# Interactive robot puppy toy

**Who and why**
- For toddlers who want a pet that moves and answers them.
- Sold by a consumer toy brand and built under contract, largely by hand on a line. Leads must not fit the wrong socket.
- Later colourways must need no new tools.
- 100,000 a year.

**What it does**
- Crosses a hard floor at 0.2 to 0.3 m/s on fresh cells, with its legs moving as if it walks.
- Notices an obstacle, backs off and leaves on a new heading.
- Talks, sings and lights up; answers a touch on head, back or tail.
- Goes to sleep after 30 s without play and wakes at a touch.

**Size and power**
- At most 210 mm long, 135 mm wide and 160 mm high.
- At most 450 g with cells.
- 4.5 V from replaceable AA cells (IEC R6, up to 14.5 mm across and 50.5 mm long).

**Use and abuse**
- Indoors and dry.
- Anything a child can grip bears a 90 N pull for ten seconds and a 0.34 N·m twist.
- Nothing that comes off may fit the 31.7 mm small-parts cylinder.
- It may be held still while running, scrubbed along the floor or have a leg forced, and must work again afterwards.
- The cells can be reached only with a tool, and the cover's fasteners stay with the cover.
- A cell put in backward does no harm.

## Design

## What a toddler does to it

Two loads set the structure. The first is 90 N on a paw, ear, tail or wheel, about 24 times the toy's weight. The second is a leg or wheel held while the motor runs. Driving the toy takes far less, so the drive can be small if it gives way when forced.

## Walking, or seeming to walk

| Choice | Option | At the brief's limits | Verdict |
|---|---|---|---|
| Travel | Legs that carry the toy | A 12° swing each way on a hip 48 mm up moves a paw 2 × 48 × sin 12° = 20 mm. Two steps a cycle give 40 mm, so 0.2 m/s needs 5 cycles a second | Too frantic |
| | Hidden wheels, legs paddling clear of the floor | Pace and stride are set separately | Chosen |
| Steering | Two motors in line, each with its gearbox | 2 × (25 + 17) = 84 mm, in a trunk 72 mm wide inside | Doesn't fit |
| | Driven turret in the chest | Motor and gears swivel with the wheels, so the cranks in the trunk need a second motor, 17 g more | Two motors |
| | Driven rear axle, free castor in the chest | One motor, fixed in the trunk, drives axle and legs | Chosen |
| Leg linkage | Bar with plain round eyes | At a dead centre the crank can't turn away: 90 × 42 / 12 = 315 N on its pin | Breaks |
| | Bar with eyes that click open | The pin escapes at a few newtons | Chosen |

Going forward, the castor trails 6 mm behind its stem. In reverse it swings round until a stop catches it at 140°. The wheel then stands 40° askew, and the toy backs away in a curve, by geometry alone of roughly 0.1 m radius. Infrared pairs in chest and rump tell the controller when to reverse.

## One motor, two speeds

A 130-size motor turns near 7,000 rpm under load. Stages of 10:33, 10:35 and 12:36 give 34.65:1, and a 26:26 pair carries this to the axle. On 24 mm tyres that is π × 0.024 × 202 / 60 = 0.25 m/s. A branch from the second gear, 12:36 and 12:40, turns the cranks at 7,000 / 115.5 = 61 rpm, one stride a second.

| | Needs | Gets |
|---|---|---|
| Axle | 13 mN·m, where the tyres spin (1.1 N × 12 mm, grip near 1) | 1 mN·m × 34.65 × 65% = 22.5 mN·m |
| Forced axle or jammed crank | Release before the teeth suffer | A sprung toothed clutch on each shaft, near 37 mN·m |

With both clutches slipping the motor still turns, at about 0.65 A. The shafts are 3 mm steel in greased ABS bores with 0.12 mm of play where they are tightest. Both wheels are fixed to the axle, so they scrub in a curve.

## Legs that give way

Each crank has a 2.5 mm throw and works 12 mm levers, so the legs swing asin(2.5 / 12) = 12° each way. On each side one bar joins a front lever that points up to a hind lever that points down. The cranks stand half a turn apart, so diagonal legs move together.

Each lever pin sits between four nibs in a slot of the bar. A forced leg clicks out and runs to its stop at 13°. The worst case is a leg at one stop with the crank at the other end: 12 × (sin 13° + sin 12°) = 5.2 mm. The slot gives 6 mm. The crank's next turn clicks the pin back.

The stop is a 6.4 mm pin on the leg in an arc slot of the flank, 14.5 mm from the pivot. A 90 N pull 42 mm from the pivot puts 90 × 42 / 14.5 = 261 N on it. Over 6.4 × 3.3 mm that is 12 MPa, which ABS bears. Bending governs: at the pin's hollow root it is 261 × 2.35 / 25 = 25 MPa, against about 40 at yield. A grip nearer the toes adds to that, so the pin has to be proved in the pull test.

## A body that traps its parts

The trunk is two 2.2 mm shells, split down the middle and closed by five screws from the right. The seam catches neck, tail, chest panel, button and belly, so none of them needs an outside fastener. Arches in the shells close over wheels, tyres and axle ends.

The ears hang on flanged pegs caught in the head's seam. The neck turns 10° each way, and its hollow middle passes the leads.

Three cells lie across the belly, low and behind the castor. The door has two hooks and two captive screws. Two ribs beside each plus contact admit only a cell's pip, so the flat end of a reversed cell can't reach the contact. A polarity guard backs them up.

## Pieces and how they are made

At 100,000 a year moulds pay for themselves in every plastic piece. Colour goes into the resin, so a new colourway needs no tool.

| Pieces | Material | Process | What it asks of the shape |
|---|---|---|---|
| Trunk, head, legs, belly, door, ears, tail, neck, collar, gearbox housing, wheels | ABS | Injection moulding | Walls mostly 1.5 to 2.2 mm, draft, ribs instead of thick sections |
| Gears, clutch dogs, cranks, levers, bars, castor fork and cap | Acetal | Injection moulding | Thin, even sections; it slides on steel and ABS and springs at the click slots |
| Tyres | TPE | Injection moulding | Stretched over a ridge on the rim |
| Axle, crank shaft, castor stem and pin | C10C steel | Cold heading, then grooves and flats | Collars and heads upset from wire |
| Cell contacts | Plated DC01 steel | Stamping | Tabs fold over the bay's roof |
| Springs | Spring steel; stainless 304 in the clutches | Coiling | Round wire |
| Three boards | FR4 | Etched and populated | Edges slide into funnelled slots |

Motor, speaker, lamp, infrared parts, switches, connectors, gear pins, clips and most screws are catalogue parts.

## Senses and leads

A copper foil inside the forehead feels a touch. The oval back cover and an arm on the tail each press a switch on the main board. In sleep the controller turns the infrared receivers off. Five plugs meet the main board, and each differs from the others in its number of ways or its series. A fork on the gearbox keeps the rump cable off the crank.

## Closing it up

1. Build both shafts with dog, gear, spring and clip. Fill the gear case, lower the lid, then press on cranks and wheels.
2. Fit contacts, castor and gearbox to the belly.
3. Close the head round the ears, then screw on the neck with its collar.
4. Pass the legs through the shells and fit levers and bars from inside.
5. Lay everything in the right shell, with the leads plugged in while the main board is still outside.
6. Close with the left shell. A funnel on each bar takes in the crank pin at any angle.

The owner's only service is changing cells. Repairs start at the five trunk screws.

## Check against the brief

| Target | Verdict |
|---|---|
| 210 × 135 × 160 mm | Met: about 188 × 121 × 140 mm |
| 450 g | Met: about 380 g |
| 0.2 to 0.3 m/s | 0.25 m/s by calculation, with the motor loaded to 1 mN·m. Under less load it runs faster, and 8,300 rpm would give 0.3 m/s, so the upper limit isn't shown: measure on fresh cells |
| Notices an obstacle, backs off on a new heading | Both to be tested; the infrared pairs are provided, and the castor's stop sets the curve |
| Speech, song, light, three touch places | Parts provided; routines to be tested |
| Sleep after 30 s, wake at a touch | To be tested with the firmware |
| 4.5 V from AA cells | Met with three in series. The contacts stand 54.5 mm apart, which leaves 4 mm for the spring behind a cell of 50.5 mm. The ribs beside the middle cell are 0.8 mm thick and stand 13.8 mm apart, where a cell of the full 14.5 mm is 13.4 mm wide, so it has 0.4 mm of play; ribs of 1.2 mm would leave it none |
| 90 N pull | **Missed at the ears**: about 72 N by estimate, limited by the neck joint and trunk shell. Both must be made thicker before release, to bear clearly more than 90 / 72 = 1.25 times as much, since the 72 N may be too high; the sizes have to be worked out, and cost some weight. The thicker parts and all others are to be tested |
| 0.34 N·m twist | To be tested |
| Small parts | To be tested with the pulls; wheels and tyres are shut in |
| Held, scrubbed or forced | To be tested; clutch and click forces depend on the first mouldings |
| Tool for the cells, captive fasteners | Met: two cross-slotted screws, each kept in the door by a 5 mm washer above its 2.9 mm hole |
| Reversed cell | Met by ribs and guard: the ribs stand 6 mm apart, for a pip of at most 5.5 mm, and 0.6 mm proud of the contact |
| No swapped leads | **Missed**: no two plugs are alike, but a two-way plug might enter a longer socket. The sockets must be of a kind keyed against shorter plugs; which kind, and the room that it takes on the board, have to be worked out |
| Colourways, 100,000 a year | Met by moulding in colour |

The model doesn't have two changes yet: its neck joint and trunk shell are still too thin, and its sockets aren't keyed against shorter plugs.

One motor and three wheels leave some weak spots, which stay open. The estimated centre of mass is 21 mm behind the castor's contact, so the tyres carry only 3.7 × 21 / 73 = 1.1 N, and a push of about 2 N on the forehead lifts them. Sideways the toy overbalances near 11°, and it can stay leaning on a paw until someone moves it. Either the heavy parts must sit lower and further back, by an amount to be worked out, or the buyer must be asked whether such tipping will do. If all play and moulding scatter fall the same way, the crank's last gear pair keeps little tooth overlap. Its least overlap has to be worked out before release, and its bores and centres held closer if the teeth could part. That pair needs watching in the first mouldings.

design.py (build123d, millimetres) builds the pieces and their assembly, and ends with product, the parts list, where each made piece names the folder of its shop programs. Its other words: bodies: what moves as one, the first standing still; joins: how the copies of a body hold; joints: a tree, each at 0 in the pose drawn; flexible: thin and springy; stops: copies that meet at the end of a range; loops: pins that close a linkage; couples: gears, screws, belts and cables; followers: pushed along until they touch; rolls: how it runs on the floor; springs: their two ends; cables: drawn only; order: each copy with the way it comes from, and how far; show: about six seconds of the product at work; set: formed after fitting; along: threaded on before the wire is fixed; yearly: how many are made in a year; spec: the ratings, loads, sizes and flows of such a product; turn: leaves its place by turning; drives: what moves each axis. Part 1 of 3:

FILE: design.py
import math
from functools import cache

from build123d import *

# A robot puppy that looks along -y. One motor drives the rear axle and paddles the four legs; a castor steers it when it backs away.
# Pieces that are moulded sideways are drawn with x and y along the puppy's y and z, and z across it.

# ---- Moulding and fastening
TRUNK_WALL, TRUNK_RIB, WALL, THIN, RIB = 2.2, 1.4, 2.0, 1.6, 1.2
DRAFT, SKIN_DRAFT = 0.7, 1.5
GAP = 0.2  # round panels and covers
LIP, TRUNK_LIP, LIP_PLAY = 1.5, 1.1, 0.16  # stepped lips
SCREW_D, SCREW_LONG, SCREW_GRIP, FLANGED_LONG = 2.6, 8, 6, 5
PILOT, CLEAR, BOSS, WELL, TUBE = 2.05, 2.9, 5.2, 5.4, 8.2

# ---- Trunk: side outline (y, z, fullness)
TRUNK = ((91, 49, 2.4), (84, 69, 2.3), (62, 83, 2.2), (30, 85, 2), (2, 86, 2), (-28, 84, 2), (-52, 66, 2), (-55, 43, 2), (-45, 23, 2), (-20, 11.5, 2), (18, 11, 2.1), (56, 15, 2.2), (80, 29, 2.4))
TRUNK_APEX, TRUNK_SWELL, FLANK = (20, 48), 51, 38
RUMP_SCREW = (66.3, 76.6, 0)  # y, z, and how far left of the seam the halves meet; its well opens on the right of the rump
TRUNK_SCREWS = ((4, 76, 8), (-36.5, 42, 13), (14, 33.5, 21), (76.5, 36, 0), RUMP_SCREW)
COVER_Y, COVER_SIZE = 43.5, (12.5, 14.5)  # oval touch cover on the back: half width, half length
COVER_TAB, TAB_THICK = 3, 1.4
PANEL_Z, PANEL_SIZE, EYE_X, HOOD_Y = 31, (29, 11), 4.7, -52.5  # chest panel and its two infrared apertures
PANEL_BACK, PANEL_EAR, PANEL_PEG = -41, 17, 11
RUMP_BOARD, RUMP_RIBS, RUMP_EYE_X, RUMP_SLOT = (11, 41.5, 58), (45, 53), 3.5, (12, 4.4)  # half width, bottom and top
RUMP_BOARD_Y, RUMP_EYE_Z, BUTTON_Z, BUTTON_SIZE, BUTTON_STOP = 78.5, 52.5, 45, (9, 5.5), 86.8  # rear sensor and power button

# ---- Neck and head: the neck leans forward, and the head's seam lies square to it
NECK_AT, NECK_TILT, NECK_TURN = (-28.5, 66), 40, 10
NECK_R, NECK_HIGH = 29.8, 16.5
NECK_FLANGE_R, NECK_JOURNAL_R, NECK_FLANGE = 28.3, 26.5, (-4.5, -2.7)
NECK_LUG, NECK_WAY, NECK_SCREWS = 5, (0, -1, 12), ((-14, -11), (14, -11))  # half angle of the stop lug, wire way (x, y, bore)
COLLAR_R, COLLAR_HIGH, STUD_R, STUDS = 37.5, 9, 3.2, 6
COLLAR_KEY = (4, 28.8, 30.2)  # width, inner and outer radius
HEAD = ((0, -41, 3.6), (16, -39, 3.5), (32, -33, 3.3), (40.5, -18, 3.1), (38.5, 0, 2.9), (34, 15, 2.8), (28, 29.5, 2.8), (17, 42, 2.8), (0, 47, 2.9))
FACE_APEX, FACE_HIGH = (0, -16), 36
FACE_SWELLS = ((0, 2, 60, 15, -3.5), (0, 26, 60, 19, 5.5), (0, -43, 60, 16, -7))  # bridge, forehead, chin
SKULL_APEX, SKULL_SWELL, SKULL_DEEP, SKULL_RIM_R = (0, 8), 30, 22, 31
HEAD_SCREWS = ((-22, 4, 12), (22, 4, 12), (0, -22.5, 12), (-13.5, 38, 0), (13.5, 38, 0))  # x, y, and how far inside the face the shells meet; one on each side of each ear
NOSE_Y, NOSE_SIZE, NOSE_FLOOR, NOSE_HIGH = -16.5, (20.5, 12.5), 26, 13.5
NOSE_SCREWS, LAMP_Y = ((-10, NOSE_Y), (10, NOSE_Y)), -14
SPEAKER_Y, SPEAKER_D, SPEAKER_SEAT, SPEAKER_HIGH, CLAMP_SPAN = 25, 28, 10.5, 5, 18.5
FOIL_Y, FOIL_SIZE = 26, (24, 14)
EAR = ((-12, -4), (-11, 4.5), (2, 11), (20, 17), (35, 16), (44, 1), (40, -14.5), (27, -14), (8, -10.5), (-8, -10))
EAR_APEX, EAR_DISH, EAR_HANG = (27, 2), 12, 47
EAR_ROOT, EAR_SPLAY, EAR_STAND = (31, 23), 17.5, 2.5  # where the peg crosses the head's wall; its slant; from there to the ear's rim
EAR_PEG, EAR_BORE, EAR_FLANGE, EAR_GROOVE, EAR_KEY, EAR_SWING = 12, 7.6, 17, (-5.9, -1.6), (7.4, 2.4), 5  # the flanges are long in the way that the ear hangs
EAR_WALL, EAR_LIP, EAR_RIBS, EAR_RIB_Y = 2.2, 3, (-3, 3), 11.5

# ---- Legs: outlines about their pivots; paws as (y, z, half length, half height, outer width, inner width); the stop pin and the ribs by their directions
SHOULDER, HIP, LEG_SEAM, LEG_GAP, LEG_WALL, SOLE = (-8, 48), (54, 48), 44.5, 0.7, 1.7, -37
LEGS = {
    "front": dict(limb=((0, 16), (12, 9), (14.5, -4), (4, -18), (-7, -29), (-15, -42), (-26, -42), (-25, -26), (-22, -9), (-15, 9)), thick=13,
                  paws=((-26, -33, 17.5, 13, 16, 15.5), (-33, -34, 13, 13.5, 7.5, 7.5)), screws=((-7, 8), (-15, -17)), stop=180, ribs=(20, 65, 210, 229, 255, 315)),
    "hind": dict(limb=((-2, 21), (13, 15.5), (18, 2), (11, -12), (8, -26), (1, -42), (-10, -39), (-19, -21), (-23, -2), (-16, 14.5)), thick=12,
                 paws=((-10, -35, 24, 13, 15, 15), (-27, -34, 10.5, 11.5, 7.5, 7.5)), screws=((-13, 3), (-4, -16)), stop=105, ribs=(0, 60, 215, 256, 295)),
}
ANKLE_BLEND = 3
STOP_R, STOP_PIN, LEG_SWING = 14.5, 6.4, 13  # a pin on each leg runs in an arc slot of the flank, which peeps out ahead of the front leg
JOURNAL, SQUARE, THRUST_PAD, BEARING_X, PEG_END = 14, 7.5, 24, 34, 31
FLANK_PAD, PAD_X = (44, 30), 34.7  # the flank is thicker round each leg's bearing
PEG_SCREW, PEG_PILOT, LEVER_FLOOR = (3, 12), 2.4, 2.2
LEVER, THROW, LEVER_PIN, CRANK_PIN, BAR_X, BAR_WIDE, BAR_THICK = 12, 2.5, 4.6, 4.4, 29.5, 6.8, 2
CLICK_TRAVEL, NIB_AT, NIB_BITE, NIB_R = 6, 1.6, 0.25, 1  # a forced lever's pin clicks past two nibs, and has so far to run each way in the bar
FUNNEL, SLOT_HIGH, PIN_POINT = (3.7, 2.3), 4.7, (1.5, 1.3)  # width and depth of the bar's funnel, and of the crank pin's point

# ---- Tail: spine (y, z, half depth, half width)
TAIL = ((76.5, 69, 8.3, 5.5), (77.5, 82, 8.4, 5.8), (76, 92, 8.2, 6.6), (70.5, 100, 8.2, 7.7), (61.5, 105, 8.5, 8.5))
TAIL_HEEL, TAIL_HEEL_SLOPE, TAIL_ROOT = (77, 77), 29, 4.2
TAIL_PIVOT, TAIL_PULL, TAIL_STUB, TAIL_BEARING = (74.5, 68), 12, 6.5, 8.2
TAIL_ARM, BULKHEAD_Y = (56.6, 60.4, 65.8), 65.6  # arm's tip, underside and top
TAIL_WIRE, TAIL_COIL_R, TAIL_COILS, TAIL_PITCH, TAIL_PRELOAD = 0.9, 3.9, 2.5, 1.0, 30
TAIL_LEG, TAIL_PEG, TAIL_CATCH = 6.5, (5.5, 3, 10.2), (3.7, 1.6)  # spring's legs; reach, diameter and height of the peg that it presses; far and near end of the catch

# ---- Belly, castor and wheels
POD_Y, POD_R, POD_LOW = -19, 15.5, 6.5
POD_ROOF, CASTOR_TOP, CASTOR_TRAIL, CASTOR_SWING = 19.3, 36, 6, 140
STEM_HEAD, STEM_TIP, CAP_Z, CAP_SPAN = (5, 0.8), 1.6, 38.8, 7.8  # the castor's steel stem stands on its tip under a cap
CASTOR_PLATE_R, CASTOR_LUG = 11.6, (13.2, 9)  # reach and half angle of the stop lug
CASTOR_D, CASTOR_WIDE, CHEEK = 13, 9, (4.8, 7.3)
BELLY_LOW, BELLY_TOP, BELLY_X, BELLY_BACK, BELLY_FLANGE = 8.3, 27.2, 30.3, 47.5, 33
BAY_X, BAY_Y, DIVIDER = 27.7, (0.9, 45.4), 0.8  # the ribs between the cells are thin, so that a middle cell of 14.5 has play
CELL_D, CELL_LONG, CELL_Z, CELL_YS = 14.3, 50.3, 18.15, (8.4, 23, 37.6)  # AA cells to IEC R6
STRIP, CONTACT_WIDE, CONTACT_TAB, CONTACT_LINK = 0.46, 5.6, 3.2, (-7, -4)  # a bridge's link passes under the guards
GUARD_GAP, GUARD_PROUD = 6, 0.6  # two ribs beside each plus contact, between which only the cell's pip passes
TAB_FOLD, FOLD_R, TAB_LONG = 50, 0.7, {"end": 4.8, "bridge": 2.8}
DOOR_THICK, DOOR_Y, DOOR_SCREW, DOOR_EAR, DOOR_CUP = 2.2, (-0.4, 45.5), (24, -5.2), 4.4, 1.5  # the door lies flush in the belly
CAPTIVE_LONG, SCREW_NECK, RETAINER = 14, (2, 8.4), (5, 0.5)  # door screws: length; diameter and length of the neck; diameter and thickness of the washer on it
DOOR_HOOKS, HOOK_WIDE, HOOK_LIP, HOOK_Z = (-14.5, 14.5), 8, 1.6, (11.2, 13.1)
AXLE, TYRE_D, RIM_D, TYRE_STRETCH, WHEEL_X, WHEEL_WIDE = (60, 12), 24, 20.4, 0.5, 27.5, 7
ARCH_GAP, ARCH_PLAY, AXLE_POCKET = 1.5, 0.5, (3.8, 1.8)  # the wheel arches close over the wheels and take the axle's ends

# ---- Gearbox: 10:33, 10:35, 12:36 and 26:26 to the axle; 12:36 and 12:40 from the second gear to the cranks
MODULE, BACKLASH, SHIFT, FACE, PINION_FACE, GEAR_STEP = 0.5, 0.04, 0.35, 2.5, 3.6, 3.1
ADDENDUM, DEDENDUM = {SHIFT: 0.9, 0: 1.1, -SHIFT: 1.2}, 1.4  # in modules; the long teeth keep a contact ratio over 1.25 when the play opens a mesh
MOTOR_TEETH, AXLE_TEETH, CLUTCH_TEETH = 10, 26, 40
GEARS = {"first": (33, 10), "second": (35, 12), "third": (36, 26), "take-off": (36, 12)}
CASE_FLOOR, CASE_DEEP, FIRST_PLANE = 3, 13.6, 3.8
SHAFT, SHAFT_LEAD, PRESS, LIGHT_PRESS, RUN, PIN_D, PIN_LONG = 3, 0.3, 0.04, 0.02, 0.12, 2, 16
PIN_FIT, PIN_ROOM, PIN_LEAD = 0.02, 0.3, 0.25  # the gear lid's play on the pins where they locate it and where they don't, and its lead-in
SHAFT_FLAT, SHAFT_COLLAR = 1, (4.4, 0.8)  # from the axis to the flats; diameter and length of the collar
CLIP, CLIP_PLAY = (2.3, 6, 0.6), 0.05  # groove, outside and thickness of DIN 6799
MOTOR_SIZE, MOTOR_LONG, CLAMP_BOSS = (20, 15), 25, 6  # 130-size motor
CASE_FEET, FOOT_Z, SADDLE = ((-3.2, 28.5), (22.2, 44)), 34.5, (64, 36.5)
CLUTCH_X, CLUTCH_R, CLUTCH_TOOTH, CLUTCH_SPRING = 8.6, 3.1, 0.8, 4.4
CRANK_X = 29.2

# ---- Boards
BOARD, BOARD_HALF, BOARD_Y, BOARD_Z, BOARD_TONGUE = 1.6, 18, (13, 61.8), 73.7, 9
SMALL_BOARD, SWITCH_BODY, SWITCH_HIGH, SWITCH_TRAVEL = 1.2, 3.6, 5, 0.8
DETECTOR_HIGH, DETECTOR_TRAVEL, PUSH = 6.2, 2.4, 2  # the detectors close after 0.8; the back cover pushes 2, or 1 when it is pressed at its rim, and the tail 2
TAIL_SWITCH_Y, CHEST_CABLE, RUMP_CABLE, CABLE_FORK, CABLE_PITCH = 58, (-9.8, 3.4), (-7.2, 49), (21.5, 50, 54.5), 1.27
CHEST_LAMP, RUMP_LAMP, SLEEVE = (5, 8.6, 0), (3, 5.16, 4), 0.25  # diameter, height and free leads of the emitters; wall of their black sleeves
JST = {"PH": (2, 1.95, 2.25, 6, 8), "XH": (2.5, 2.45, 2.9, 7, 9.8)}  # pitch, end, half depth, height of the socket, and with its plug
SOCKETS = {"chest": (-10, 16.5, 4, "PH"), "head": (8.5, 16.5, 6, "PH"), "motor": (-13, 24.3, 2, "PH"), "cells": (-3.5, 24.3, 2, "XH"), "rump": (10, 24.3, 5, "PH")}  # x, y, ways; no two are alike


def step(start, length, angle):
    return (start[0] + length * math.cos(math.radians(angle)), start[1] + length * math.sin(math.radians(angle)))


def bearing(a, b):
    return math.degrees(math.atan2(b[1] - a[1], b[0] - a[0]))


SLOPE, LEAN = math.tan(math.radians(DRAFT)), math.tan(math.radians(SKIN_DRAFT))
SIDE = Location(Plane.YZ)
NECK = Pos(0, *NECK_AT) * Rot(NECK_TILT, 0, 0)
HEAD_PLACE = NECK * Pos(0, 0, NECK_HIGH + SKULL_DEEP)
HEAD_RIM = HEAD + tuple((-x, y, n) for x, y, n in HEAD[-2:0:-1])
AT = {"axle": AXLE, "third": step(AXLE, MODULE * (AXLE_TEETH + GEARS["third"][1]) / 2, 85)}
AT["second"] = step(AT["third"], MODULE * (GEARS["third"][0] + GEARS["second"][1]) / 2, 100)
AT["first"] = step(AT["second"], MODULE * (GEARS["second"][0] + GEARS["first"][1]) / 2, 90)
AT["motor"] = step(AT["first"], MODULE * (GEARS["first"][0] + MOTOR_TEETH) / 2, 150)
AT["take-off"] = step(AT["second"], MODULE * (GEARS["take-off"][0] + GEARS["second"][1]) / 2, 165)
AT["crank"] = step(AT["take-off"], MODULE * (GEARS["take-off"][1] + CLUTCH_TEETH) / 2, 165)
PLANE = {name: FIRST_PLANE + k * GEAR_STEP for name, k in (("first", 0), ("second", 1), ("third", 2), ("take-off", 2), ("axle", 3), ("crank", 3))}
CASE_OUT, CASE_TOP = CASE_FLOOR - WALL, CASE_FLOOR + CASE_DEEP
PIN_FROM = CASE_FLOOR - 1.1
CLAMP_SCREWS = (step(AT["motor"], 15, 160), step(AT["motor"], 15, -20))
CASE_SCREWS = (CLAMP_SCREWS[0], (71.8, 42), (21.5, 39.5))
SPRING_SEAT = PLANE["crank"] + FACE + CLUTCH_SPRING
BAR_SLANT = math.degrees(math.asin(2 * LEVER / math.dist(SHOULDER, HIP)))  # the front lever points up and the hind one down, so the puppy trots
FRONT_PIN, HIND_PIN = step(SHOULDER, LEVER, 90 - BAR_SLANT), step(HIP, LEVER, 270 - BAR_SLANT)
LEG_FLAT = LEG_SEAM - FLANK - LEG_GAP
BOARD_TOP = BOARD_Z + BOARD
COVER_LOW = BOARD_TOP + PUSH
TAB_TOP = COVER_LOW + TAB_THICK
BUTTON_FRONT = BUTTON_STOP - RUMP_BOARD_Y - SMALL_BOARD - SWITCH_HIGH
BUTTON_BACK = BUTTON_FRONT - 1.3
CASTOR_PLATE, STEM_GROOVE = CASTOR_D + 1, CASTOR_TOP + 0.3
DOOR_TOP = BELLY_LOW + DOOR_THICK
CUP_TOP = DOOR_TOP + DOOR_CUP
DOG_SEAT, LEVER_FACE, CLAMP_DEEP = CASE_FLOOR + 0.6, BEARING_X - 0.2, MOTOR_LONG - CLAMP_BOSS
HUB_X, SKIRT_X = WHEEL_X - WHEEL_WIDE / 2, WHEEL_X + WHEEL_WIDE / 2 + ARCH_PLAY  # wheels and cranks begin where the shafts' flats do
BEARING_END, POCKET_FLOOR = HUB_X - 0.3, SPRING_SEAT + CLIP[2] + 0.4
AXLE_HALF, CRANK_HALF = SKIRT_X + AXLE_POCKET[1] - ARCH_PLAY, CRANK_X - 1.2
LEVER_BACK, TAIL_LEDGE = PEG_END - LEVER_FLOOR, TAIL_PIVOT[1] + TAIL_COIL_R + TAIL_WIRE / 2
CONTACT_X = BAY_X - STRIP
CELL_SPRING = 2 * CONTACT_X - CELL_LONG
CELL_ENDS = tuple(zip((1, -1, 1), CELL_YS))  # the side to which each cell's plus points
DOOR_SCREWS, CAP_SCREWS = (DOOR_SCREW, (-DOOR_SCREW[0], DOOR_SCREW[1])), ((0, POD_Y - CAP_SPAN), (0, POD_Y + CAP_SPAN))
CONTACTS = ((1, CELL_YS[0], "end"), (-1, (CELL_YS[0] + CELL_YS[1]) / 2, "bridge"), (1, (CELL_YS[1] + CELL_YS[2]) / 2, "bridge"), (-1, CELL_YS[2], "end"))


# ======== Features ========
class Post(BasePartObject):
    """A round post or hole along z, d across at its tip and drafted from its root. lead chamfers the tip, flare the root."""

    def __init__(self, d, root, tip, lead=0.0, flare=0.0, draft=True, mode=Mode.ADD):
        way, r = math.copysign(1, tip - root), d / 2
        wide = r + SLOPE * abs(tip - root) * draft
        start = [(wide + flare, root), (wide, root + way * flare)] if flare else [(wide, root)]
        end = [(r, tip - way * lead), (r - lead, tip)] if lead else [(r, tip)]
        super().__init__(turned([(0, root), *start, *end, (0, tip)]), mode=mode)


class Pilot(Post):
    """A drafted hole along z for a tapping screw, with a lead-in at its mouth."""

    def __init__(self, mouth, bottom, mode=Mode.SUBTRACT, d=PILOT):
        super().__init__(d - 2 * SLOPE * (abs(bottom - mouth) - SCREW_GRIP), mouth, bottom, flare=0.25, mode=mode)


class Slab(BasePartObject):
    """An outline carried along z from root to tip, shrinking by the draft."""

    def __init__(self, outline, root, tip, draft=True, mode=Mode.ADD):
        face = outline.faces()[0].moved(Pos(0, 0, root))
        face = face if face.normal_at().Z * (tip - root) > 0 else -face
        super().__init__(Solid.extrude_taper(face, (0, 0, tip - root), DRAFT) if draft else Solid.extrude(face, (0, 0, tip - root)), mode=mode)


class Rib(Slab):
    """A rectangular rib or notch along z with these sides at its tip."""

    def __init__(self, x0, x1, y0, y1, root, tip, draft=True, mode=Mode.ADD):
        g = SLOPE * abs(tip - root) * draft
        super().__init__(polygon([(x0 - g, y0 - g), (x1 + g, y0 - g), (x1 + g, y1 + g), (x0 - g, y1 + g)]), root, tip, draft, mode)


class Seat(BasePartObject):
    """A notch along z for the edge of a board or flange, with a funnel at its mouth."""

    def __init__(self, x0, x1, y0, y1, mouth, bottom, lead=0.6):
        frame = lambda g, z: Wire.make_polygon([(x0 - g, y0 - g, z), (x1 + g, y0 - g, z), (x1 + g, y1 + g, z), (x0 - g, y1 + g, z)])
        super().__init__(Solid.make_loft([frame(lead + 0.1, mouth - 0.1), frame(0, mouth + lead), frame(0, bottom)], ruled=True), mode=Mode.SUBTRACT)


def polygon(points):
    return Face(Wire.make_polygon(points))


def turned(profile):
    """The solid that a profile of (radius, z) sweeps round z."""
    return Solid.revolve(polygon([(r, 0, z) for r, z in profile]), 360, Axis.Z)


def belt(circles, grow=0.0):
    """The outline that runs anticlockwise round circles (x, y, radius); a negative radius is a hollow corner."""
    circles = [(x, y, r + grow) for x, y, r in circles]
    pairs = list(zip(circles, circles[1:] + circles[:1]))
    normals = [bearing(a, b) - math.degrees(math.acos((a[2] - b[2]) / math.dist(a[:2], b[:2]))) for a, b in pairs]
    edges = []
    for k, (a, b) in enumerate(pairs):
        sweep = (normals[k] - normals[k - 1]) % 360 - 360 * (a[2] < 0)
        edges.append(Edge.make_three_point_arc(*(step(a, a[2], normals[k] - sweep * f) for f in (1, 0.5, 0))))
        edges.append(Edge.make_line(step(a, a[2], normals[k]), step(b, b[2], normals[k])))
    return Face(Wire(edges))


def stadium(length, width, x=0.0, y=0.0):
    return belt([(x - (length - width) / 2, y, width / 2), (x + (length - width) / 2, y, width / 2)])


def oval(x, y, a, b, front=2.2, back=2.2):
    """Twelve points on an ellipse, with a fullness that runs from its -x end to its +x end."""
    return tuple((x + a * math.sin(t), y - b * math.cos(t), (front + back + (back - front) * math.sin(t)) / 2) for t in (k * math.pi / 6 for k in range(12)))


def oval_slab(x, y, a, b, wide, narrow):
    """An elliptic body with these half sizes at z = narrow, drafted from z = wide."""
    grown = ((abs(wide - narrow) * SLOPE, wide), (0, narrow))
    return Solid.make_loft([Wire([Edge.make_ellipse(a + g, b + g)]).moved(Pos(x, y, z)) for g, z in grown], ruled=True)


def wedge(radius, middle, half, z0, z1):
    """A sector about z, half degrees to each side of the direction middle."""
    return Solid.make_cylinder(radius, z1 - z0, angle=2 * half).moved(Pos(0, 0, z0) * Rot(0, 0, middle - half))


def rings(rim, apex, high, inset=0.0, full=None, swells=(), flat=None, around=24, count=12):
    """The contours of a smooth mound over the closed outline rim (x, y, fullness: 2 is elliptic, 4 boxy), highest at apex.
    swells: (x, y, reach in x, reach in y, rise). flat: it eases into a plateau at that height. inset: so far under that skin, and from 1 below the rim."""
    centre, ease = Vector(*apex), 4
    laps = rim * 3 + rim[:1]  # the middle lap is smooth all round
    steps = [math.dist(a[:2], b[:2]) for a, b in zip(laps, laps[1:])]
    outline = Edge.make_spline([(p[0], p[1], (full or p[2]) / 1000) for p in laps], parameters=[sum(steps[:k]) for k in range(len(laps))])
    spokes = [(Vector(p.X, p.Y) - centre, 1000 * p.Z) for p in (outline @ ((1 + i / around) / 3) for i in range(around))]
    pace = math.sqrt(2 * around / sum(power for _, power in spokes))
    last = math.asin(((flat + 0.8 * ease) / high) ** (1 / pace)) if flat else math.radians(87.5)

    def point(i, t):
        spoke, power = spokes[i % around]
        p = centre + spoke * (math.sqrt(1 - t ** power) * (1 - LEAN * t * high / spoke.length))
        z = t * (high + sum(rise * math.exp(-((p.X - x) / a) ** 2 - ((p.Y - y) / b) ** 2) for x, y, a, b, rise in swells))
        return Vector(p.X, p.Y, z - max(z - flat + ease, 0) ** 2 * 0.8 / (1.8 ** 2 * ease) if flat else z)

    for j in range(count):
        t = math.sin(last * j / (count - 1)) ** pace
        ring = [point(i, t) for i in range(around)]
        normals = [(point(i + 1, t) - point(i - 1, t)).cross(point(i, t + 1e-5) - p).normalized() for i, p in enumerate(ring)]
        ring = [p - n * math.copysign(inset, normals[0].dot(ring[0] - centre)) for p, n in zip(ring, normals)]
        if j == 0:
            ring = [Vector(p.X, p.Y, -1.0 * bool(inset)) for p in ring]
        if j == count - 1:
            ring = [Vector(p.X, p.Y, flat - inset if flat else sum(q.Z for q in ring) / around) for p in ring]
        yield Wire([Edge.make_spline(ring, periodic=True, parameters=list(range(around + 1)))])


def mound(*shape, **sizes):
    return Solid.make_loft(list(rings(*shape, **sizes)))


def seam(rim, apex, inset):
    """A shell's outline in its parting plane, so far inside its skin."""
    return Face(next(rings(rim, apex, 30, inset, full=2, around=32))).moved(Pos(0, 0, 1))


def tongue(rim, apex, wall=WALL, lip=LIP):
    """The inner half of a wall, carried past the parting plane."""
    return Solid.extrude(Face(seam(rim, apex, (wall + LIP_PLAY) / 2).outer_wire(), [seam(rim, apex, wall - 0.06).outer_wire()]).moved(Pos(0, 0, 0.2)), (0, 0, -lip - 0.2))


def rebate(rim, apex, wall=WALL, lip=LIP):
    """The room for the other shell's tongue."""
    return Solid.extrude(Face(seam(rim, apex, (wall - LIP_PLAY) / 2).outer_wire(), [seam(rim, apex, wall + 0.3).outer_wire()]).moved(Pos(0, 0, -1)), (0, 0, lip + 1.2))


def beyond(point, normal):
    """All that lies on one side of a plane."""
    return Solid.make_box(400, 400, 200).moved(Location(Plane(origin=point, z_dir=normal)) * Pos(-200, -200, 0))


def teeth(count, shift=0.0):
    """Involute teeth of 20 degrees, with one tooth on +x."""
    angle, pitch = math.radians(20), MODULE * count / 2
    base, root, tip = pitch * math.cos(angle), pitch - MODULE * (DEDENDUM - shift), pitch + MODULE * (ADDENDUM[shift] + shift)
    involute = lambda a: math.tan(a) - a
    half = lambda r: math.degrees((math.pi / 2 + 2 * shift * math.tan(angle) - BACKLASH / MODULE) / count + involute(angle) - involute(math.acos(min(base / r, 1))))
    edges = []
    for k in range(count):
        spot = lambda r, hand, n=k: step((0, 0), r, 360 * n / count + hand * half(r))
        edges += [Edge.make_three_point_arc(spot(root, -1), spot((root + tip) / 2, -1), spot(tip, -1)), Edge.make_line(spot(tip, -1), spot(tip, 1)),
                  Edge.make_three_point_arc(spot(tip, 1), spot((root + tip) / 2, 1), spot(root, 1)), Edge.make_line(spot(root, 1), spot(root, -1, k + 1))]
    return Face(Wire(edges))


# ======== Skins: each gives the outer body, or what lies so far inside it ========
@cache
def trunk(inset=0.0):
    axis = Vector(*step((0, 0), 1, 90 + NECK_TILT))
    return mound(TRUNK, TRUNK_APEX, TRUNK_SWELL, inset, flat=FLANK, around=32, count=16) - beyond(Vector(*NECK_AT) - axis * inset, axis + Vector(0, 0, SLOPE))


def trunk_patch(window, inset=0.0):
    """The part of the whole trunk that lies in a window which is the same on both sides, in the puppy's own axes."""
    half = (trunk(inset).moved(SIDE) & (window - beyond((0, 0, 0), (-1, 0, 0)))).solid()
    return half.fuse(half.mirror(Plane.YZ))


@cache
def face(inset=0.0):
    pocket = oval_slab(0, NOSE_Y, NOSE_SIZE[0] + 0.15 + inset, NOSE_SIZE[1] + 0.15 + inset, FACE_HIGH + 6, NOSE_FLOOR - inset)
    return mound(HEAD_RIM, FACE_APEX, FACE_HIGH, inset, swells=FACE_SWELLS, around=32, count=16) - pocket


@cache
def skull(inset=0.0):
    rim = turned([(0, 9), (SKULL_RIM_R + 0.4 - inset, 9), (SKULL_RIM_R - inset, SKULL_DEEP + 1), (0, SKULL_DEEP + 1)])
    return mound(HEAD_RIM, SKULL_APEX, SKULL_SWELL, inset, full=2.4, around=32).fuse(rim) - beyond((0, 0, SKULL_DEEP - inset), (0, 0, 1))


@cache
def nose(inset=0.0):
    return mound(oval(0, 0, *NOSE_SIZE), (0, 0), NOSE_HIGH, inset, full=3.4)


@cache
def ear(inset=0.0):
    return mound(EAR, EAR_APEX, EAR_DISH, inset, full=2.4, swells=((0, 0, 16, 60, -1.5),)).moved(Rot(0, 0, 180 + EAR_HANG))


@cache
def leg(kind, inner, inset=0.0):
    shape, top = LEGS[kind], beyond((0, 0, LEG_FLAT - inset), (0, 0, 1))
    limb = mound(shape["limb"], (-2, -2), shape["thick"] - 2 * inner, inset, full=2.3)
    paws = [mound(oval(*p[:4], front=n), p[:2], p[4 + inner], inset) for p, n in zip(shape["paws"], (3, 2.2))]
    whole = (limb - top if inner and kind == "front" else limb).fuse(*paws)
    whole = (whole - beyond((0, SOLE + inset, 0), (0, -1, SLOPE))).solid()
    whole = (whole - top).solid() if inner and kind == "hind" else whole  # the hind paw runs beside the belly
    if not inset:
        curved = [f.edges() for f in whole.faces() if f.geom_type != GeomType.PLANE]
        creases = [e for e in whole.edges() if sum(e in edges for edges in curved) == 2 and e.center().Y < -15]
        whole = whole.fillet(ANKLE_BLEND, [e for e in creases if e.center().X >= -23.5])  # the toes keep their creases
    return whole


def tail_root(grow=0.0, pulls=(0,)):
    """The outline of the tail's root, over these angles of pull."""
    return belt([(*TAIL_PIVOT, 5), *((*step(TAIL_PIVOT, 12.2, 79 - pull), 4.6) for pull in pulls)], grow)


@cache
def tail(inset=0.0):
    spine = Edge.make_spline([r[:2] for r in TAIL])
    sizes = Edge.make_spline([(10 * k, r[2], r[3]) for k, r in enumerate(TAIL)])
    stations = [(spine @ (k / 11), spine % (k / 11), (sizes @ (k / 11)).Y - inset, (sizes @ (k / 11)).Z - inset) for k in range(12)]
    end, way, deep, wide = stations[-1]
    stations += [(end + way * deep * math.sin(t), way, deep * math.cos(t), wide * math.cos(t)) for t in map(math.radians, (20, 38, 54, 68, 79, 86))]
    wires = []
    for p, way, deep, wide in stations:
        across = Vector(-way.Y, way.X)
        wires.append(Wire([Edge.make_ellipse(deep, min(wide, deep - 0.001), Plane(origin=p - Vector(0, 0, 2 * LEAN * wide), x_dir=across, z_dir=way))]))
    down = Vector(*step((0, 0), 1, 270 - TAIL_HEEL_SLOPE))
    horn = Solid.make_loft(wires) - beyond(Vector(*TAIL_HEEL) - down * inset, down + Vector(0, 0, SLOPE))
    root = Solid.extrude_taper(tail_root(-inset).moved(Pos(0, 0, -2)), (0, 0, TAIL_ROOT + 2 - inset), DRAFT)
    return horn.fuse(root) - beyond((0, 0, -1.0 * bool(inset)), (0, 0, -1))


# ======== Trunk ========
def belly_plan(grow=0.0):
    corner = BELLY_X - DOOR_SCREW[0]
    side = [(POD_R + 1.7, DOOR_SCREW[1] - corner - 2, -2), (*DOOR_SCREW, corner), (BELLY_X - 3, BELLY_BACK - 3, 3)]
    return belt([(0, POD_Y, POD_R), *side, *((-x, y, r) for x, y, r in side[::-1])], grow)


def case_foot(grow=0.0):
    return belt([(*AT["axle"], 7.6), (*AT["third"], 10.5)], grow)


def arch_outline(grow=0.0):
    return belt([(*AXLE, TYRE_D / 2 + ARCH_GAP), (*AT["third"], TYRE_D / 2 + ARCH_GAP - 0.3)], grow)


def wheel_arch():
    """It shuts a wheel in from the side, so that neither wheel nor tyre can leave the axle."""
    with BuildPart() as arch:
        Slab(arch_outline(WALL), 0, SKIRT_X + WALL)
        fillet(arch.edges().group_by(Axis.Z)[-1], 1.5)
        with Locations(AXLE):
            Post(AXLE_POCKET[0] + 2 * WALL, SKIRT_X, SKIRT_X + AXLE_POCKET[1] + WALL, lead=0.6)
        add(beyond((0, BELLY_LOW - 0.5, 0), (0, -1, SLOPE)), mode=Mode.SUBTRACT)
    return arch.part


def leg_bearings():
    """The flank's bores for the legs, and the slots that stop a forced leg once its lever has clicked out of the bar."""
    play = 0.25
    half = LEG_SWING - math.degrees(play / STOP_R)
    with BuildPart() as bores:
        for kind, pivot in (("front", SHOULDER), ("hind", HIP)):
            with Locations(pivot):
                Post(JOURNAL + play, FLANK + 0.1, BEARING_X - 1, flare=0.5, draft=False)
            with BuildSketch(Plane.XY.offset(BEARING_X - 1)):
                with BuildLine() as track:
                    CenterArc(pivot, STOP_R, LEGS[kind]["stop"] - half, 2 * half)
                SlotArc(track.edge(), STOP_PIN + 2 * play)
            extrude(amount=FLANK - BEARING_X + 1.1)
    return bores.part


@cache
def trunk_openings():
    """The windows in the trunk's seam, for the neck, back cover, belly, wheels, chest panel, tail, rear sensor and button."""
    depth = NECK_FLANGE[1] + 0.05
    with BuildPart() as neck:
        Post(2 * NECK_JOURNAL_R + 0.4, depth, 2, draft=False)
        add(wedge(NECK_FLANGE_R + 1.5, 270, NECK_TURN + NECK_LUG, depth, 2))
        Rib(-COLLAR_KEY[0] / 2 - 0.1, COLLAR_KEY[0] / 2 + 0.1, NECK_JOURNAL_R - 1, COLLAR_KEY[2] + 0.1, depth, 2, draft=False)
    with BuildPart() as upright:
        add(neck.part.moved(NECK))
        add(oval_slab(0, COVER_Y, COVER_SIZE[0] + GAP, COVER_SIZE[1] + GAP, BOARD_TOP + 0.2, 88))
        Slab(belly_plan(GAP), 5, BELLY_TOP - THIN - 0.3, draft=False)
    with BuildPart() as windows:
        add(upright.part.moved(SIDE.inverse()))
        Slab(arch_outline(), -3, SKIRT_X)
        Rib(BAY_Y[1] - 4, AXLE[0] - 4, 0, BELLY_TOP - THIN - 0.5, -3, BELLY_X - 0.1)
        with Locations(AXLE):
            Post(AXLE_POCKET[0], SKIRT_X, SKIRT_X + AXLE_POCKET[1], flare=0.6, draft=False)
        Rib(SADDLE[0] - 2, SADDLE[0] + 2, SADDLE[1] - 1, SADDLE[1] + 4, FLANK, -4, mode=Mode.SUBTRACT)
        Rib(-60, PANEL_BACK + 2, PANEL_Z - PANEL_SIZE[1] / 2 - 0.1, PANEL_Z + PANEL_SIZE[1] / 2 + 0.1, -3, PANEL_SIZE[0] / 2 + 0.15)
        with Locations(step((0, 0), 0.46, -13)):  # the slot's front end stops the tail
            Slab(tail_root(0.5, (TAIL_PULL, 0)), -3, TAIL_ROOT + 0.3)
        for z, (wide, high) in ((RUMP_EYE_Z, RUMP_SLOT), (BUTTON_Z, (BUTTON_SIZE[0] + 0.4, BUTTON_SIZE[1] + 0.4))):
            with Locations(Pos(BUTTON_STOP - 1.5, z, 0) * Rot(0, 90, 0)):
                Slab(stadium(wide, high), 0, 9, draft=False)
    return windows.part


@cache
def trunk_fittings():
    """Ribs and bearings that both shells have."""
    half, ear_z = TRUNK_RIB / 2, PANEL_Z + 2
    cover_end = COVER_SIZE[1] + GAP + half + 0.1
    pull = math.radians(TAIL_PULL)
    arm_stop = TAIL_PIVOT[1] + (TAIL_ARM[2] - TAIL_PIVOT[1]) / math.cos(pull) + (TAIL_PIVOT[0] - BULKHEAD_Y + half) * math.tan(pull)
    with BuildPart() as fittings:
        for kind, pivot in (("front", SHOULDER), ("hind", HIP)):
            with Locations(Pos(*pivot) * Rot(0, 0, 90)):
                Slab(stadium(*FLANK_PAD), FLANK, PAD_X, draft=False)
                Post(JOURNAL + 4, FLANK, BEARING_X, draft=False)
            with Locations(step(pivot, STOP_R - 2, LEGS[kind]["stop"])):
                Post(STOP_PIN + 11, FLANK, PAD_X, draft=False)
        with Locations(TAIL_PIVOT):
            Post(TAIL_STUB + 2.9, FLANK, TAIL_BEARING)
            Post(TAIL_STUB - 0.4, TAIL_BEARING, FLANK, flare=0.4, mode=Mode.SUBTRACT)
        # Board, back cover, and the bulkhead that stops the pulled tail
        Rib(BOARD_Y[0] - THIN, BOARD_Y[0] - 0.15, BOARD_Z - 3, 90, FLANK, BOARD_TONGUE - 3)
        Seat(BOARD_Y[0] - 3, BOARD_Y[0] + 3, BOARD_Z, BOARD_TOP + 0.1, BOARD_TONGUE - 3, BOARD_TONGUE + 0.1)
        for y, tip in ((COVER_Y - cover_end, 0.1), (COVER_Y, COVER_SIZE[0] - 1), (COVER_Y + cover_end, 0.1)):
            Rib(y - half, y + half, TAB_TOP + 0.05, 90, FLANK, tip)
        for y in (COVER_Y, COVER_Y + cover_end):
            Rib(y - half, y + half, BOARD_Z - 3, 90, FLANK, BOARD_HALF - 2.5)
            Seat(y - 2, y + 2, BOARD_Z, BOARD_TOP + 0.1, BOARD_HALF - 2.5, BOARD_HALF + 0.1)
        Rib(COVER_Y - 2, COVER_Y + 2, BOARD_TOP, TAB_TOP, COVER_SIZE[0] - 2, COVER_SIZE[0] + COVER_TAB + 0.3, draft=False, mode=Mode.SUBTRACT)
        Rib(BULKHEAD_Y - half, BULKHEAD_Y + half, arm_stop, 90, FLANK, 0.1)
        # Saddle over the rear axle, and belly flange
        Rib(SADDLE[0] - half, SADDLE[0] + half, SADDLE[1], SADDLE[1] + 10, FLANK, CASE_TOP + THIN + 0.4)
        for y in (5, 41):
            Rib(y - half, y + half, 18, BELLY_TOP + 4.5, FLANK, BELLY_X + 0.4)
        Seat(0, 46, BELLY_TOP - THIN, BELLY_TOP + 0.05, BELLY_X + 0.4, BELLY_FLANGE + 0.2)
        # Chest panel and its board
        Rib(-56, PANEL_BACK + 4, ear_z - half, ear_z + half, FLANK, PANEL_SIZE[0] / 2 + 0.4)
        Seat(PANEL_BACK - 1.45, PANEL_BACK + SMALL_BOARD + 0.05, ear_z - 2, ear_z + 2, PANEL_SIZE[0] / 2 + 0.4, PANEL_EAR + 0.2)
        # Rump board and button
        for z in RUMP_RIBS:
            Rib(RUMP_BOARD_Y - 2.2, 93, z - half, z + half, FLANK, RUMP_BOARD[0] - 2.5)
        Seat(RUMP_BOARD_Y - 0.05, RUMP_BOARD_Y + SMALL_BOARD + 0.05, *RUMP_BOARD[1:], RUMP_BOARD[0] - 2.5, RUMP_BOARD[0] + 0.1)
        Rib(BUTTON_STOP, 93, BUTTON_Z - half, BUTTON_Z + half, RUMP_BOARD[0], BUTTON_SIZE[0] / 2 + 0.3)
    return fittings.part


def near_neck(depth):
    return beyond(step(NECK_AT, -depth, 90 + NECK_TILT), step((0, 0), 1, 90 + NECK_TILT))


def make_body_left():
    with BuildPart() as inside:
        add(trunk_fittings())
        Rib(RUMP_SCREW[0] - 2, RUMP_SCREW[0] + 2, RUMP_SCREW[1], 90, FLANK, 0.1)
        for y, z, joint in TRUNK_SCREWS:
            with Locations((y, z)):
                Post(BOSS, FLANK, joint)
                Pilot(joint, FLANK)
    with BuildPart() as shell:
        add([trunk(), wheel_arch()])
        add(trunk(TRUNK_WALL) - inside.part, mode=Mode.SUBTRACT)
        add([rebate(TRUNK, TRUNK_APEX, TRUNK_WALL, TRUNK_LIP) - near_neck(3.2), *trunk_openings().solids()], mode=Mode.SUBTRACT)
        add(leg_bearings(), mode=Mode.SUBTRACT)
    return shell.part


def make_body_right():
    with BuildPart() as ledge:  # its ramp takes the tail spring's leg off the catch
        Rib(BULKHEAD_Y, TAIL_PIVOT[0] - 5.2, TAIL_LEDGE + 0.02, TAIL_LEDGE + WALL, FLANK, TAIL_ROOT - 2)
        add(beyond((0, TAIL_LEDGE, TAIL_ROOT), (0, -3, -1)), mode=Mode.SUBTRACT)
    with BuildPart() as inside:
        add([trunk_fittings(), ledge.part])
        for y, z, joint in TRUNK_SCREWS:
            with Locations((y, z)):
                Post(TUBE, FLANK, 0)
    with BuildPart() as shell:
        add([trunk(), wheel_arch()])
        add(trunk(TRUNK_WALL) - inside.part, mode=Mode.SUBTRACT)
        add(tongue(TRUNK, TRUNK_APEX, TRUNK_WALL, TRUNK_LIP) - near_neck(3.5))
        add(trunk_openings(), mode=Mode.SUBTRACT)
        add(leg_bearings(), mode=Mode.SUBTRACT)
        for y, z, joint in TRUNK_SCREWS:
            with Locations((y, z)):
                if joint:
                    Post(TUBE - 2 * SLOPE * joint, 0, -joint)
                Post(WELL, FLANK + 2, WALL - joint, mode=Mode.SUBTRACT)
                Post(CLEAR, WALL - joint, -joint - 1, draft=False, mode=Mode.SUBTRACT)
        mirror(about=Plane.XY, mode=Mode.REPLACE)
    return shell.part


def make_back_cover():
    """Pressed at its rim, it rocks on the far one of its four tabs."""
    a, b = COVER_SIZE
    with BuildPart() as stem:
        with Locations((0, COVER_Y)):
            Post(3.4, 88, BOARD_TOP + DETECTOR_HIGH)
    with BuildPart() as cover:
        add(trunk_patch(oval_slab(0, COVER_Y, a, b, COVER_LOW, 88)))
        for x, y in ((a + COVER_TAB, COVER_TAB), (COVER_TAB, b + COVER_TAB)):
            Rib(-x, x, COVER_Y - y, COVER_Y + y, COVER_LOW, TAB_TOP, draft=False)
        add(trunk_patch(oval_slab(0, COVER_Y, a - THIN, b - THIN, COVER_LOW - 1, 88), WALL) - stem.part, mode=Mode.SUBTRACT)
    return cover.part


def panel_box(inset, back):
    """The chest panel's window, drafted toward the front."""
    a, b = PANEL_SIZE[0] / 2 - inset, PANEL_SIZE[1] / 2 - inset
    return Solid.extrude_taper(polygon([(-a, -b), (a, -b), (a, b), (-a, b)]), (0, 0, 20), DRAFT).moved(Pos(0, back, PANEL_Z) * Rot(90, 0, 0))

def make_chest_panel():
    forward = Pos(0, 0, PANEL_Z) * Rot(90, 0, 0)
    with BuildPart() as pegs:
        with Locations(forward * Pos(-PANEL_PEG, 0), forward * Pos(PANEL_PEG, 0)):
            Post(3, 56, -PANEL_BACK)
        with Locations(forward):
            Rib(-RIB / 2, RIB / 2, -PANEL_SIZE[1], PANEL_SIZE[1], 56, 1 - PANEL_BACK)  # shades the receiver from the emitter
    with BuildPart() as panel:
        add(trunk_patch(panel_box(0, PANEL_BACK)))
        with Locations(forward):
            Rib(-PANEL_EAR, PANEL_EAR, -0.5, 4.5, -PANEL_BACK, 1.4 - PANEL_BACK, draft=False)
            Rib(EYE_X - 3.6, EYE_X + 3.6, -3.8, 3.8, 46, -HOOD_Y)
        with Locations(forward * Pos(-EYE_X, 0)):
            Post(8, 46, -HOOD_Y, lead=0.5)
        add(trunk_patch(panel_box(1.4, PANEL_BACK + 1), WALL) - pegs.part, mode=Mode.SUBTRACT)
        with Locations(forward * Pos(-EYE_X, 0)):
            Post(CHEST_LAMP[0] + 2 * SLEEVE + 0.15, 44, 1 - HOOD_Y, mode=Mode.SUBTRACT)
        with Locations(forward):
            Rib(EYE_X - 1.6, EYE_X + 1.6, -2.5, 2.5, 44, 1 - HOOD_Y, mode=Mode.SUBTRACT)
        with Locations(forward * Pos(-PANEL_PEG, 0), forward * Pos(PANEL_PEG, 0)):
            Post(1.8, -PANEL_BACK, -PANEL_BACK - 2, lead=0.3, draft=False)
    return panel.part


def make_power_button():
    """Along z from the switch to the finger."""
    with BuildPart() as button:
        Slab(stadium(*BUTTON_SIZE), BUTTON_BACK, BUTTON_FRONT + 4.5)
        chamfer(button.edges().group_by(Axis.Z)[-1], 0.5)
        Rib(-BUTTON_SIZE[0] / 2 - 2, BUTTON_SIZE[0] / 2 + 2, -TRUNK_RIB, TRUNK_RIB, BUTTON_BACK, BUTTON_FRONT, draft=False)
        with GridLocations(4.8, 0, 2, 1):
            Post(1.7, BUTTON_BACK, BUTTON_FRONT + 3, mode=Mode.SUBTRACT)
        Post(2.6, BUTTON_BACK, 0)
    return button.part


# ======== Neck and head ========
def neck_wells():
    with BuildPart() as wells:
        with Locations(*NECK_SCREWS):
            Post(WELL, NECK_FLANGE[0] - 1, NECK_HIGH - WALL)
    return wells.part


def make_neck():
    low, top = NECK_FLANGE
    step_z, lean = COLLAR_HIGH + 0.2, 9 * SLOPE
    with BuildPart() as neck:
        add(turned([(0, low), (NECK_FLANGE_R - 0.4, low), (NECK_FLANGE_R, low + 0.4), (NECK_FLANGE_R, top), (NECK_JOURNAL_R, top), (NECK_JOURNAL_R, 0), (NECK_FLANGE_R, 0),
                    (NECK_FLANGE_R, step_z), (NECK_R, step_z), (NECK_R, NECK_HIGH), (NECK_R - THIN, NECK_HIGH), (NECK_R - THIN - lean, step_z + THIN),
                    (NECK_FLANGE_R - THIN, step_z + THIN), (NECK_FLANGE_R - THIN - lean, THIN), (NECK_JOURNAL_R - THIN, THIN), (NECK_JOURNAL_R - THIN - lean, top), (0, top)]))
        add(wedge(NECK_FLANGE_R, 270, NECK_LUG, top, 0) - beyond((0, 1 - NECK_JOURNAL_R, 0), (0, 1, 0)))  # stop lug
        with Locations(*NECK_SCREWS):
            Post(TUBE, top, NECK_HIGH)
            Post(CLEAR, low, NECK_HIGH, draft=False, mode=Mode.SUBTRACT)
        add(neck_wells(), mode=Mode.SUBTRACT)
        with Locations(NECK_WAY[:2]):
            Post(NECK_WAY[2], low, top, flare=0.4, draft=False, mode=Mode.SUBTRACT)
    return neck.part


def make_collar():
    bore, middle = NECK_FLANGE_R + 0.25, COLLAR_HIGH / 2
    with BuildPart() as collar:
        with BuildSketch(Plane.XZ):
            with BuildLine():
                Polyline((COLLAR_R - 1.3, 0), (bore, 0), (bore + 0.15, COLLAR_HIGH), (COLLAR_R - 3.5, COLLAR_HIGH))
                RadiusArc((COLLAR_R - 3.5, COLLAR_HIGH), (COLLAR_R, middle), 4.8)
                RadiusArc((COLLAR_R, middle), (COLLAR_R - 1.3, 0), 9)
            make_face()
        revolve(axis=Axis.Z)
        with Locations(*(Rot(0, 0, 360 * k / STUDS) * Pos(0, 2 - COLLAR_R, middle) * Rot(0, 0, 90) for k in range(STUDS))):
            Sphere(STUD_R)
        add(turned([(bore + 2, 0), (COLLAR_R - 2.9, 0), (COLLAR_R - 3.1, middle), (COLLAR_R - 4.6, COLLAR_HIGH - 2), (bore + 2.15, COLLAR_HIGH - 2)]), mode=Mode.SUBTRACT)
        Rib(-COLLAR_KEY[0] / 2, COLLAR_KEY[0] / 2, COLLAR_KEY[1], COLLAR_KEY[2] - 0.2, 0, -1.6, draft=False)
    return collar.part


def ear_place(hand):
    """The ear's own axes in the head: x along the seam, z out along its peg."""
    out = Vector(hand * math.cos(math.radians(EAR_SPLAY)), math.sin(math.radians(EAR_SPLAY)))
    return Location(Plane(origin=Vector(hand * EAR_ROOT[0], EAR_ROOT[1]) + out * EAR_STAND, x_dir=(-hand * out.Y, hand * out.X, 0), z_dir=out))


def ear_notches():
    """The bearings of the ears' pegs in the head's seam, with room for their keys to swing."""
    swing = math.radians(EAR_SWING)
    room = EAR_KEY[0] * math.sin(swing) + EAR_KEY[1] / 2 * math.cos(swing)
    with BuildPart() as notches:
        with Locations(ear_place(1), ear_place(-1)):
            Post(EAR_PEG + 0.3, EAR_GROOVE[0] - 1, 0, draft=False)
            Rib(0, EAR_KEY[0] + 0.5, -room, room, EAR_GROOVE[0] - 1, 0, draft=False)
    return notches.part


def ear_seats():
    """Flat pads inside the head's wall, on which the ears' flanges bear."""
    with BuildPart() as seats:
        with Locations(*(Pos(hand * EAR_ROOT[0], EAR_ROOT[1]) * Rot(0, 0, 90 - hand * (90 - EAR_SPLAY)) for hand in (1, -1))):
            Rib(EAR_STAND + EAR_GROOVE[0] + 0.25, 3, -EAR_FLANGE / 2, EAR_FLANGE / 2, FACE_HIGH, -2)
    return seats.solids()


def ear_pads():
    """Flat pads on the head's skin, under the ears, on which their shoulders bear."""
    with BuildPart() as pads:
        with Locations(*(ear_place(hand) * Rot(-hand * DRAFT, 0, 0) for hand in (1, -1))):
            Post(EAR_FLANGE - 0.6, EAR_GROOVE[0] + 1, EAR_GROOVE[1] - 0.15, draft=False)
        add(beyond((0, 0, 0), (0, 0, -1)), mode=Mode.SUBTRACT)
    return pads.solids()


def make_face_shell():
    with BuildPart() as inside:
        add(ear_seats())
        for x, y, joint in HEAD_SCREWS:
            with Locations(Pos(x, y) * Rot(0, 0, bearing((0, HEAD_SCREWS[0][1]), (x, y)))):
                if x:
                    Rib(0, 22, -RIB / 2, RIB / 2, FACE_HIGH, joint + LIP + 0.3)
                Post(BOSS, FACE_HIGH + 4, joint)
                Pilot(joint, joint + FACE_HIGH - SCREW_LONG)
    with BuildPart() as shell:
        add([face(), *ear_pads()])
        add(face(WALL) - inside.part, mode=Mode.SUBTRACT)
        add([*(rebate(HEAD_RIM, FACE_APEX) - ear_seats()).solids(), *ear_notches().solids()], mode=Mode.SUBTRACT)
        with Locations(*NOSE_SCREWS):
            Post(CLEAR, NOSE_FLOOR - WALL - 1, NOSE_FLOOR + 1, draft=False, mode=Mode.SUBTRACT)
        with Locations((0, LAMP_Y)):
            Post(5.1, NOSE_FLOOR - WALL, NOSE_FLOOR + 1, flare=0.2, draft=False, mode=Mode.SUBTRACT)  # 5 mm lamp
    return shell.part


def skull_wells():
    with BuildPart() as wells:
        for x, y, joint in HEAD_SCREWS:
            with Locations((x, y)):
                Post(WELL, SKULL_DEEP + 3, WALL - joint)
        with Locations(*NECK_SCREWS):
            Pilot(SKULL_DEEP, SKULL_DEEP - SCREW_LONG - 2, Mode.ADD)
    return wells.part


def make_skull():
    """The rear shell of the head, with z toward the neck."""
    top, clamp_z = SKULL_DEEP + 1, SPEAKER_SEAT - SPEAKER_HIGH
    with BuildPart() as inside:
        add(ear_seats())
        with Locations(*(at[:2] for at in HEAD_SCREWS)):
            Post(TUBE, top, 0)
        with Locations((0, SPEAKER_Y)):
            Post(SPEAKER_D + 3, top, SPEAKER_SEAT - 2)
            Post(SPEAKER_D + 0.3, SPEAKER_SEAT - 2, SPEAKER_SEAT, flare=0.3, draft=False, mode=Mode.SUBTRACT)
            Post(SPEAKER_D - 2.4, SPEAKER_SEAT, top, mode=Mode.SUBTRACT)
        with Locations((-CLAMP_SPAN, SPEAKER_Y), (CLAMP_SPAN, SPEAKER_Y)):
            Post(BOSS + 1.2, top, clamp_z)
            Pilot(clamp_z, top)
        with Locations(*NECK_SCREWS):
            Post(BOSS, top, SKULL_DEEP - SCREW_LONG - 1)
        for y, thick, edge in ((HEAD_SCREWS[0][1], RIB, 0.5), (EAR_RIB_Y, RIB, 0.5), (SPEAKER_Y, 2 * RIB, EAR_FLANGE / 2)):  # these ribs lead the pull of the ears to the neck
            with Locations((-EAR_ROOT[0], y), (EAR_ROOT[0], y)):
                Rib(-10.5, 10.5, -thick / 2, thick / 2, top, edge)
        for tube, boss in zip(HEAD_SCREWS, NECK_SCREWS):
            with Locations(Pos(*boss) * Rot(0, 0, bearing(boss, tube))):
                Rib(0, math.dist(boss, tube[:2]), -RIB / 2, RIB / 2, top, SKULL_DEEP - SCREW_LONG - 0.5)
    with BuildPart() as shell:
        add([skull(), *ear_pads()])
        add(skull(WALL) - inside.part, mode=Mode.SUBTRACT)
        add(tongue(HEAD_RIM, SKULL_APEX) - [Solid.make_box(EAR_FLANGE + 3, 6, 8).moved(ear_place(hand) * Pos(-EAR_FLANGE / 2 - 1, -3, -8)) for hand in (1, -1)])
        add(turned([(NECK_R - 3.2, SKULL_DEEP), (NECK_R - THIN - 0.15, SKULL_DEEP), (NECK_R - THIN - 0.15, SKULL_DEEP + 1.1), (NECK_R - THIN - 0.55, SKULL_DEEP + LIP), (NECK_R - 3.2, SKULL_DEEP + LIP)]))
        for x, y, joint in HEAD_SCREWS:
            with Locations((x, y)):
                if joint:
                    Post(TUBE - 2 * SLOPE * joint, 0, -joint)
                Post(CLEAR, WALL - joint, -joint - 1, draft=False, mode=Mode.SUBTRACT)
        add([*skull_wells().solids(), *ear_notches().solids()], mode=Mode.SUBTRACT)
        with Locations(NECK_WAY[:2]):
            Post(NECK_WAY[2], top, SKULL_DEEP - WALL - 1, draft=False, mode=Mode.SUBTRACT)
        with Locations(*(step((0, 0), r, 90 + 6 * k) for r, ks in ((33, (-2, -1, 0, 1, 2)), (35.9, (-0.9, 0, 0.9))) for k in ks)):
            Post(1.8, SPEAKER_SEAT, top, draft=False, mode=Mode.SUBTRACT)  # grille
    return shell.part


def make_nose():
    with BuildPart() as posts:
        with Locations(*((x, 0) for x, _ in NOSE_SCREWS)):
            Post(BOSS, NOSE_HIGH, 0)
            Pilot(0, NOSE_HIGH)
    with BuildPart() as cap:
        add(nose())
        add(nose(THIN) - posts.part, mode=Mode.SUBTRACT)
    return cap.part


@cache
def make_ear_left():
    low, top = EAR_GROOVE
    with BuildPart() as peg:
        with Locations(Rot(0, 0, 180 + EAR_HANG)):
            Slab(stadium(EAR_FLANGE + 0.4, EAR_PEG + 1.2), EAR_DISH, top)
            Slab(stadium(EAR_FLANGE, EAR_PEG + 0.8), low, low - EAR_LIP)
            for y in EAR_RIBS:
                Rib(0, 2 * EAR_APEX[0], y - TRUNK_RIB / 2, y + TRUNK_RIB / 2, EAR_DISH, 0.4)
        for root, tip in ((low, top), (top, low)):
            Post(EAR_PEG, root, tip, flare=0.25, draft=False)
        Rib(0, EAR_KEY[0], -EAR_KEY[1] / 2, EAR_KEY[1] / 2, low, top, draft=False)
        Post(EAR_BORE, low - EAR_LIP, EAR_DISH, mode=Mode.SUBTRACT)
    with BuildPart() as dish:
        add(ear())
        add(ear(EAR_WALL) - peg.part, mode=Mode.SUBTRACT)
        add(peg.part - beyond((0, 0, 0), (0, 0, 1)))
    return dish.part


def mirrored(piece, about=Plane.XY):
    with BuildPart() as other:
        add(piece)
        mirror(about=about, mode=Mode.REPLACE)
    return other.part


def make_ear_right():
    return mirrored(make_ear_left(), Plane.XZ)


def strap(span):
    """For two screws, so far to each side of its middle."""
    with BuildPart() as plate:
        with BuildSketch():
            SlotCenterToCenter(2 * span, 6.4)
            with Locations((-span, 0), (span, 0)):
                Circle(CLEAR / 2, mode=Mode.SUBTRACT)
        extrude(amount=WALL)
    return plate.part


def make_speaker_clamp():
    return strap(CLAMP_SPAN)


# ======== Legs and tail ========
LEG_SPIGOT = 1.2  # the outer half's bosses enter the inner half's
LEG_SCREW_Z = LEG_SPIGOT + THIN


def leg_wells(kind):
    with BuildPart() as wells:
        with Locations(*LEGS[kind]["screws"]):
            Post(WELL, LEG_FLAT + 1, LEG_SCREW_Z, draft=False)
    return wells.part


@cache
def leg_outer(kind):
    with BuildPart() as bosses:
        with Locations(*LEGS[kind]["screws"]):
            Post(BOSS, 16, -LEG_SPIGOT, lead=0.3)
            Pilot(-LEG_SPIGOT, 16)
    with BuildPart() as half:
        add(leg(kind, 0))
        add(leg(kind, 0, LEG_WALL) - bosses.part, mode=Mode.SUBTRACT)
        add(bosses.part - beyond((0, 0, 0), (0, 0, 1)))
    return half.part


@cache
def leg_inner(kind):
    """With z toward the trunk. Its peg has a thrust pad and a journal for the trunk's bearing, and a square for the lever; beside it stands the stop pin."""
    shape, shoulder, end = LEGS[kind], LEG_SEAM - BEARING_X + 0.2, LEG_SEAM - PEG_END
    stop, stop_end, rib_edge = step((0, 0), STOP_R, shape["stop"]), LEG_SEAM - PAD_X, 0.3
    with BuildPart() as inside:
        with Locations(*shape["screws"]):
            Post(TUBE, LEG_FLAT, 0)
        Post(JOURNAL + 0.6, LEG_FLAT, rib_edge)
        with Locations(stop):
            Post(STOP_PIN, LEG_FLAT, rib_edge)
        with Locations(*(Rot(0, 0, angle) for angle in (shape["stop"], *shape["ribs"]))):
            Rib(0, -2 * SOLE, -TRUNK_RIB / 2, TRUNK_RIB / 2, 16, rib_edge)
    with BuildPart() as peg:
        Post(THRUST_PAD, LEG_FLAT - 1, LEG_FLAT + LEG_GAP - 0.15, draft=False)
        Post(JOURNAL - 0.1, LEG_FLAT + LEG_GAP - 0.15, shoulder, lead=0.4, flare=0.4)
        with Locations(Rot(0, 0, -BAR_SLANT)):
            Rib(*(-SQUARE / 2, SQUARE / 2) * 2, shoulder - 0.5, end)
        chamfer(peg.edges().group_by(Axis.Z)[-1], 0.3)
        with Locations(stop):
            Post(STOP_PIN - 0.08, LEG_FLAT - 2, stop_end, lead=0.5)
    with BuildPart() as holes:
        Post(JOURNAL - 4, 0, shoulder - 2.4)
        Post(2 * PEG_SCREW[0], shoulder, LEG_SEAM - LEVER_BACK - PEG_SCREW[1], mode=Mode.SUBTRACT)
        Pilot(end, 0, Mode.ADD, PEG_PILOT)
        with Locations(stop):
            Post(STOP_PIN - 3.8, 0, stop_end - WALL)
        with Locations(*shape["screws"]):
            Post(BOSS + 0.15, 0, LEG_SPIGOT, flare=0.3, draft=False)
            Post(CLEAR, 0, LEG_FLAT, draft=False)
        add(leg_wells(kind))
    with BuildPart() as half:
        add([leg(kind, 1), peg.part])
        add([leg(kind, 1, LEG_WALL) - inside.part, *holes.solids()], mode=Mode.SUBTRACT)
    return half.part


def make_front_left_outer():
    return leg_outer("front")


def make_front_right_outer():
    return mirrored(leg_outer("front"))


def make_hind_left_outer():
    return leg_outer("hind")


def make_hind_right_outer():
    return mirrored(leg_outer("hind"))


def make_front_left_inner():
    return mirrored(leg_inner("front"))


def make_front_right_inner():
    return leg_inner("front")


def make_hind_left_inner():
    return mirrored(leg_inner("hind"))


def make_hind_right_inner():
    return leg_inner("hind")


TAIL_PINS = (TAIL[1][:2], TAIL[4][:2])
SPRING_PEG = (TAIL_PIVOT[0] - TAIL_PEG[0], TAIL_PIVOT[1] - TAIL_COIL_R - TAIL_WIRE / 2 - TAIL_PEG[1] / 2)
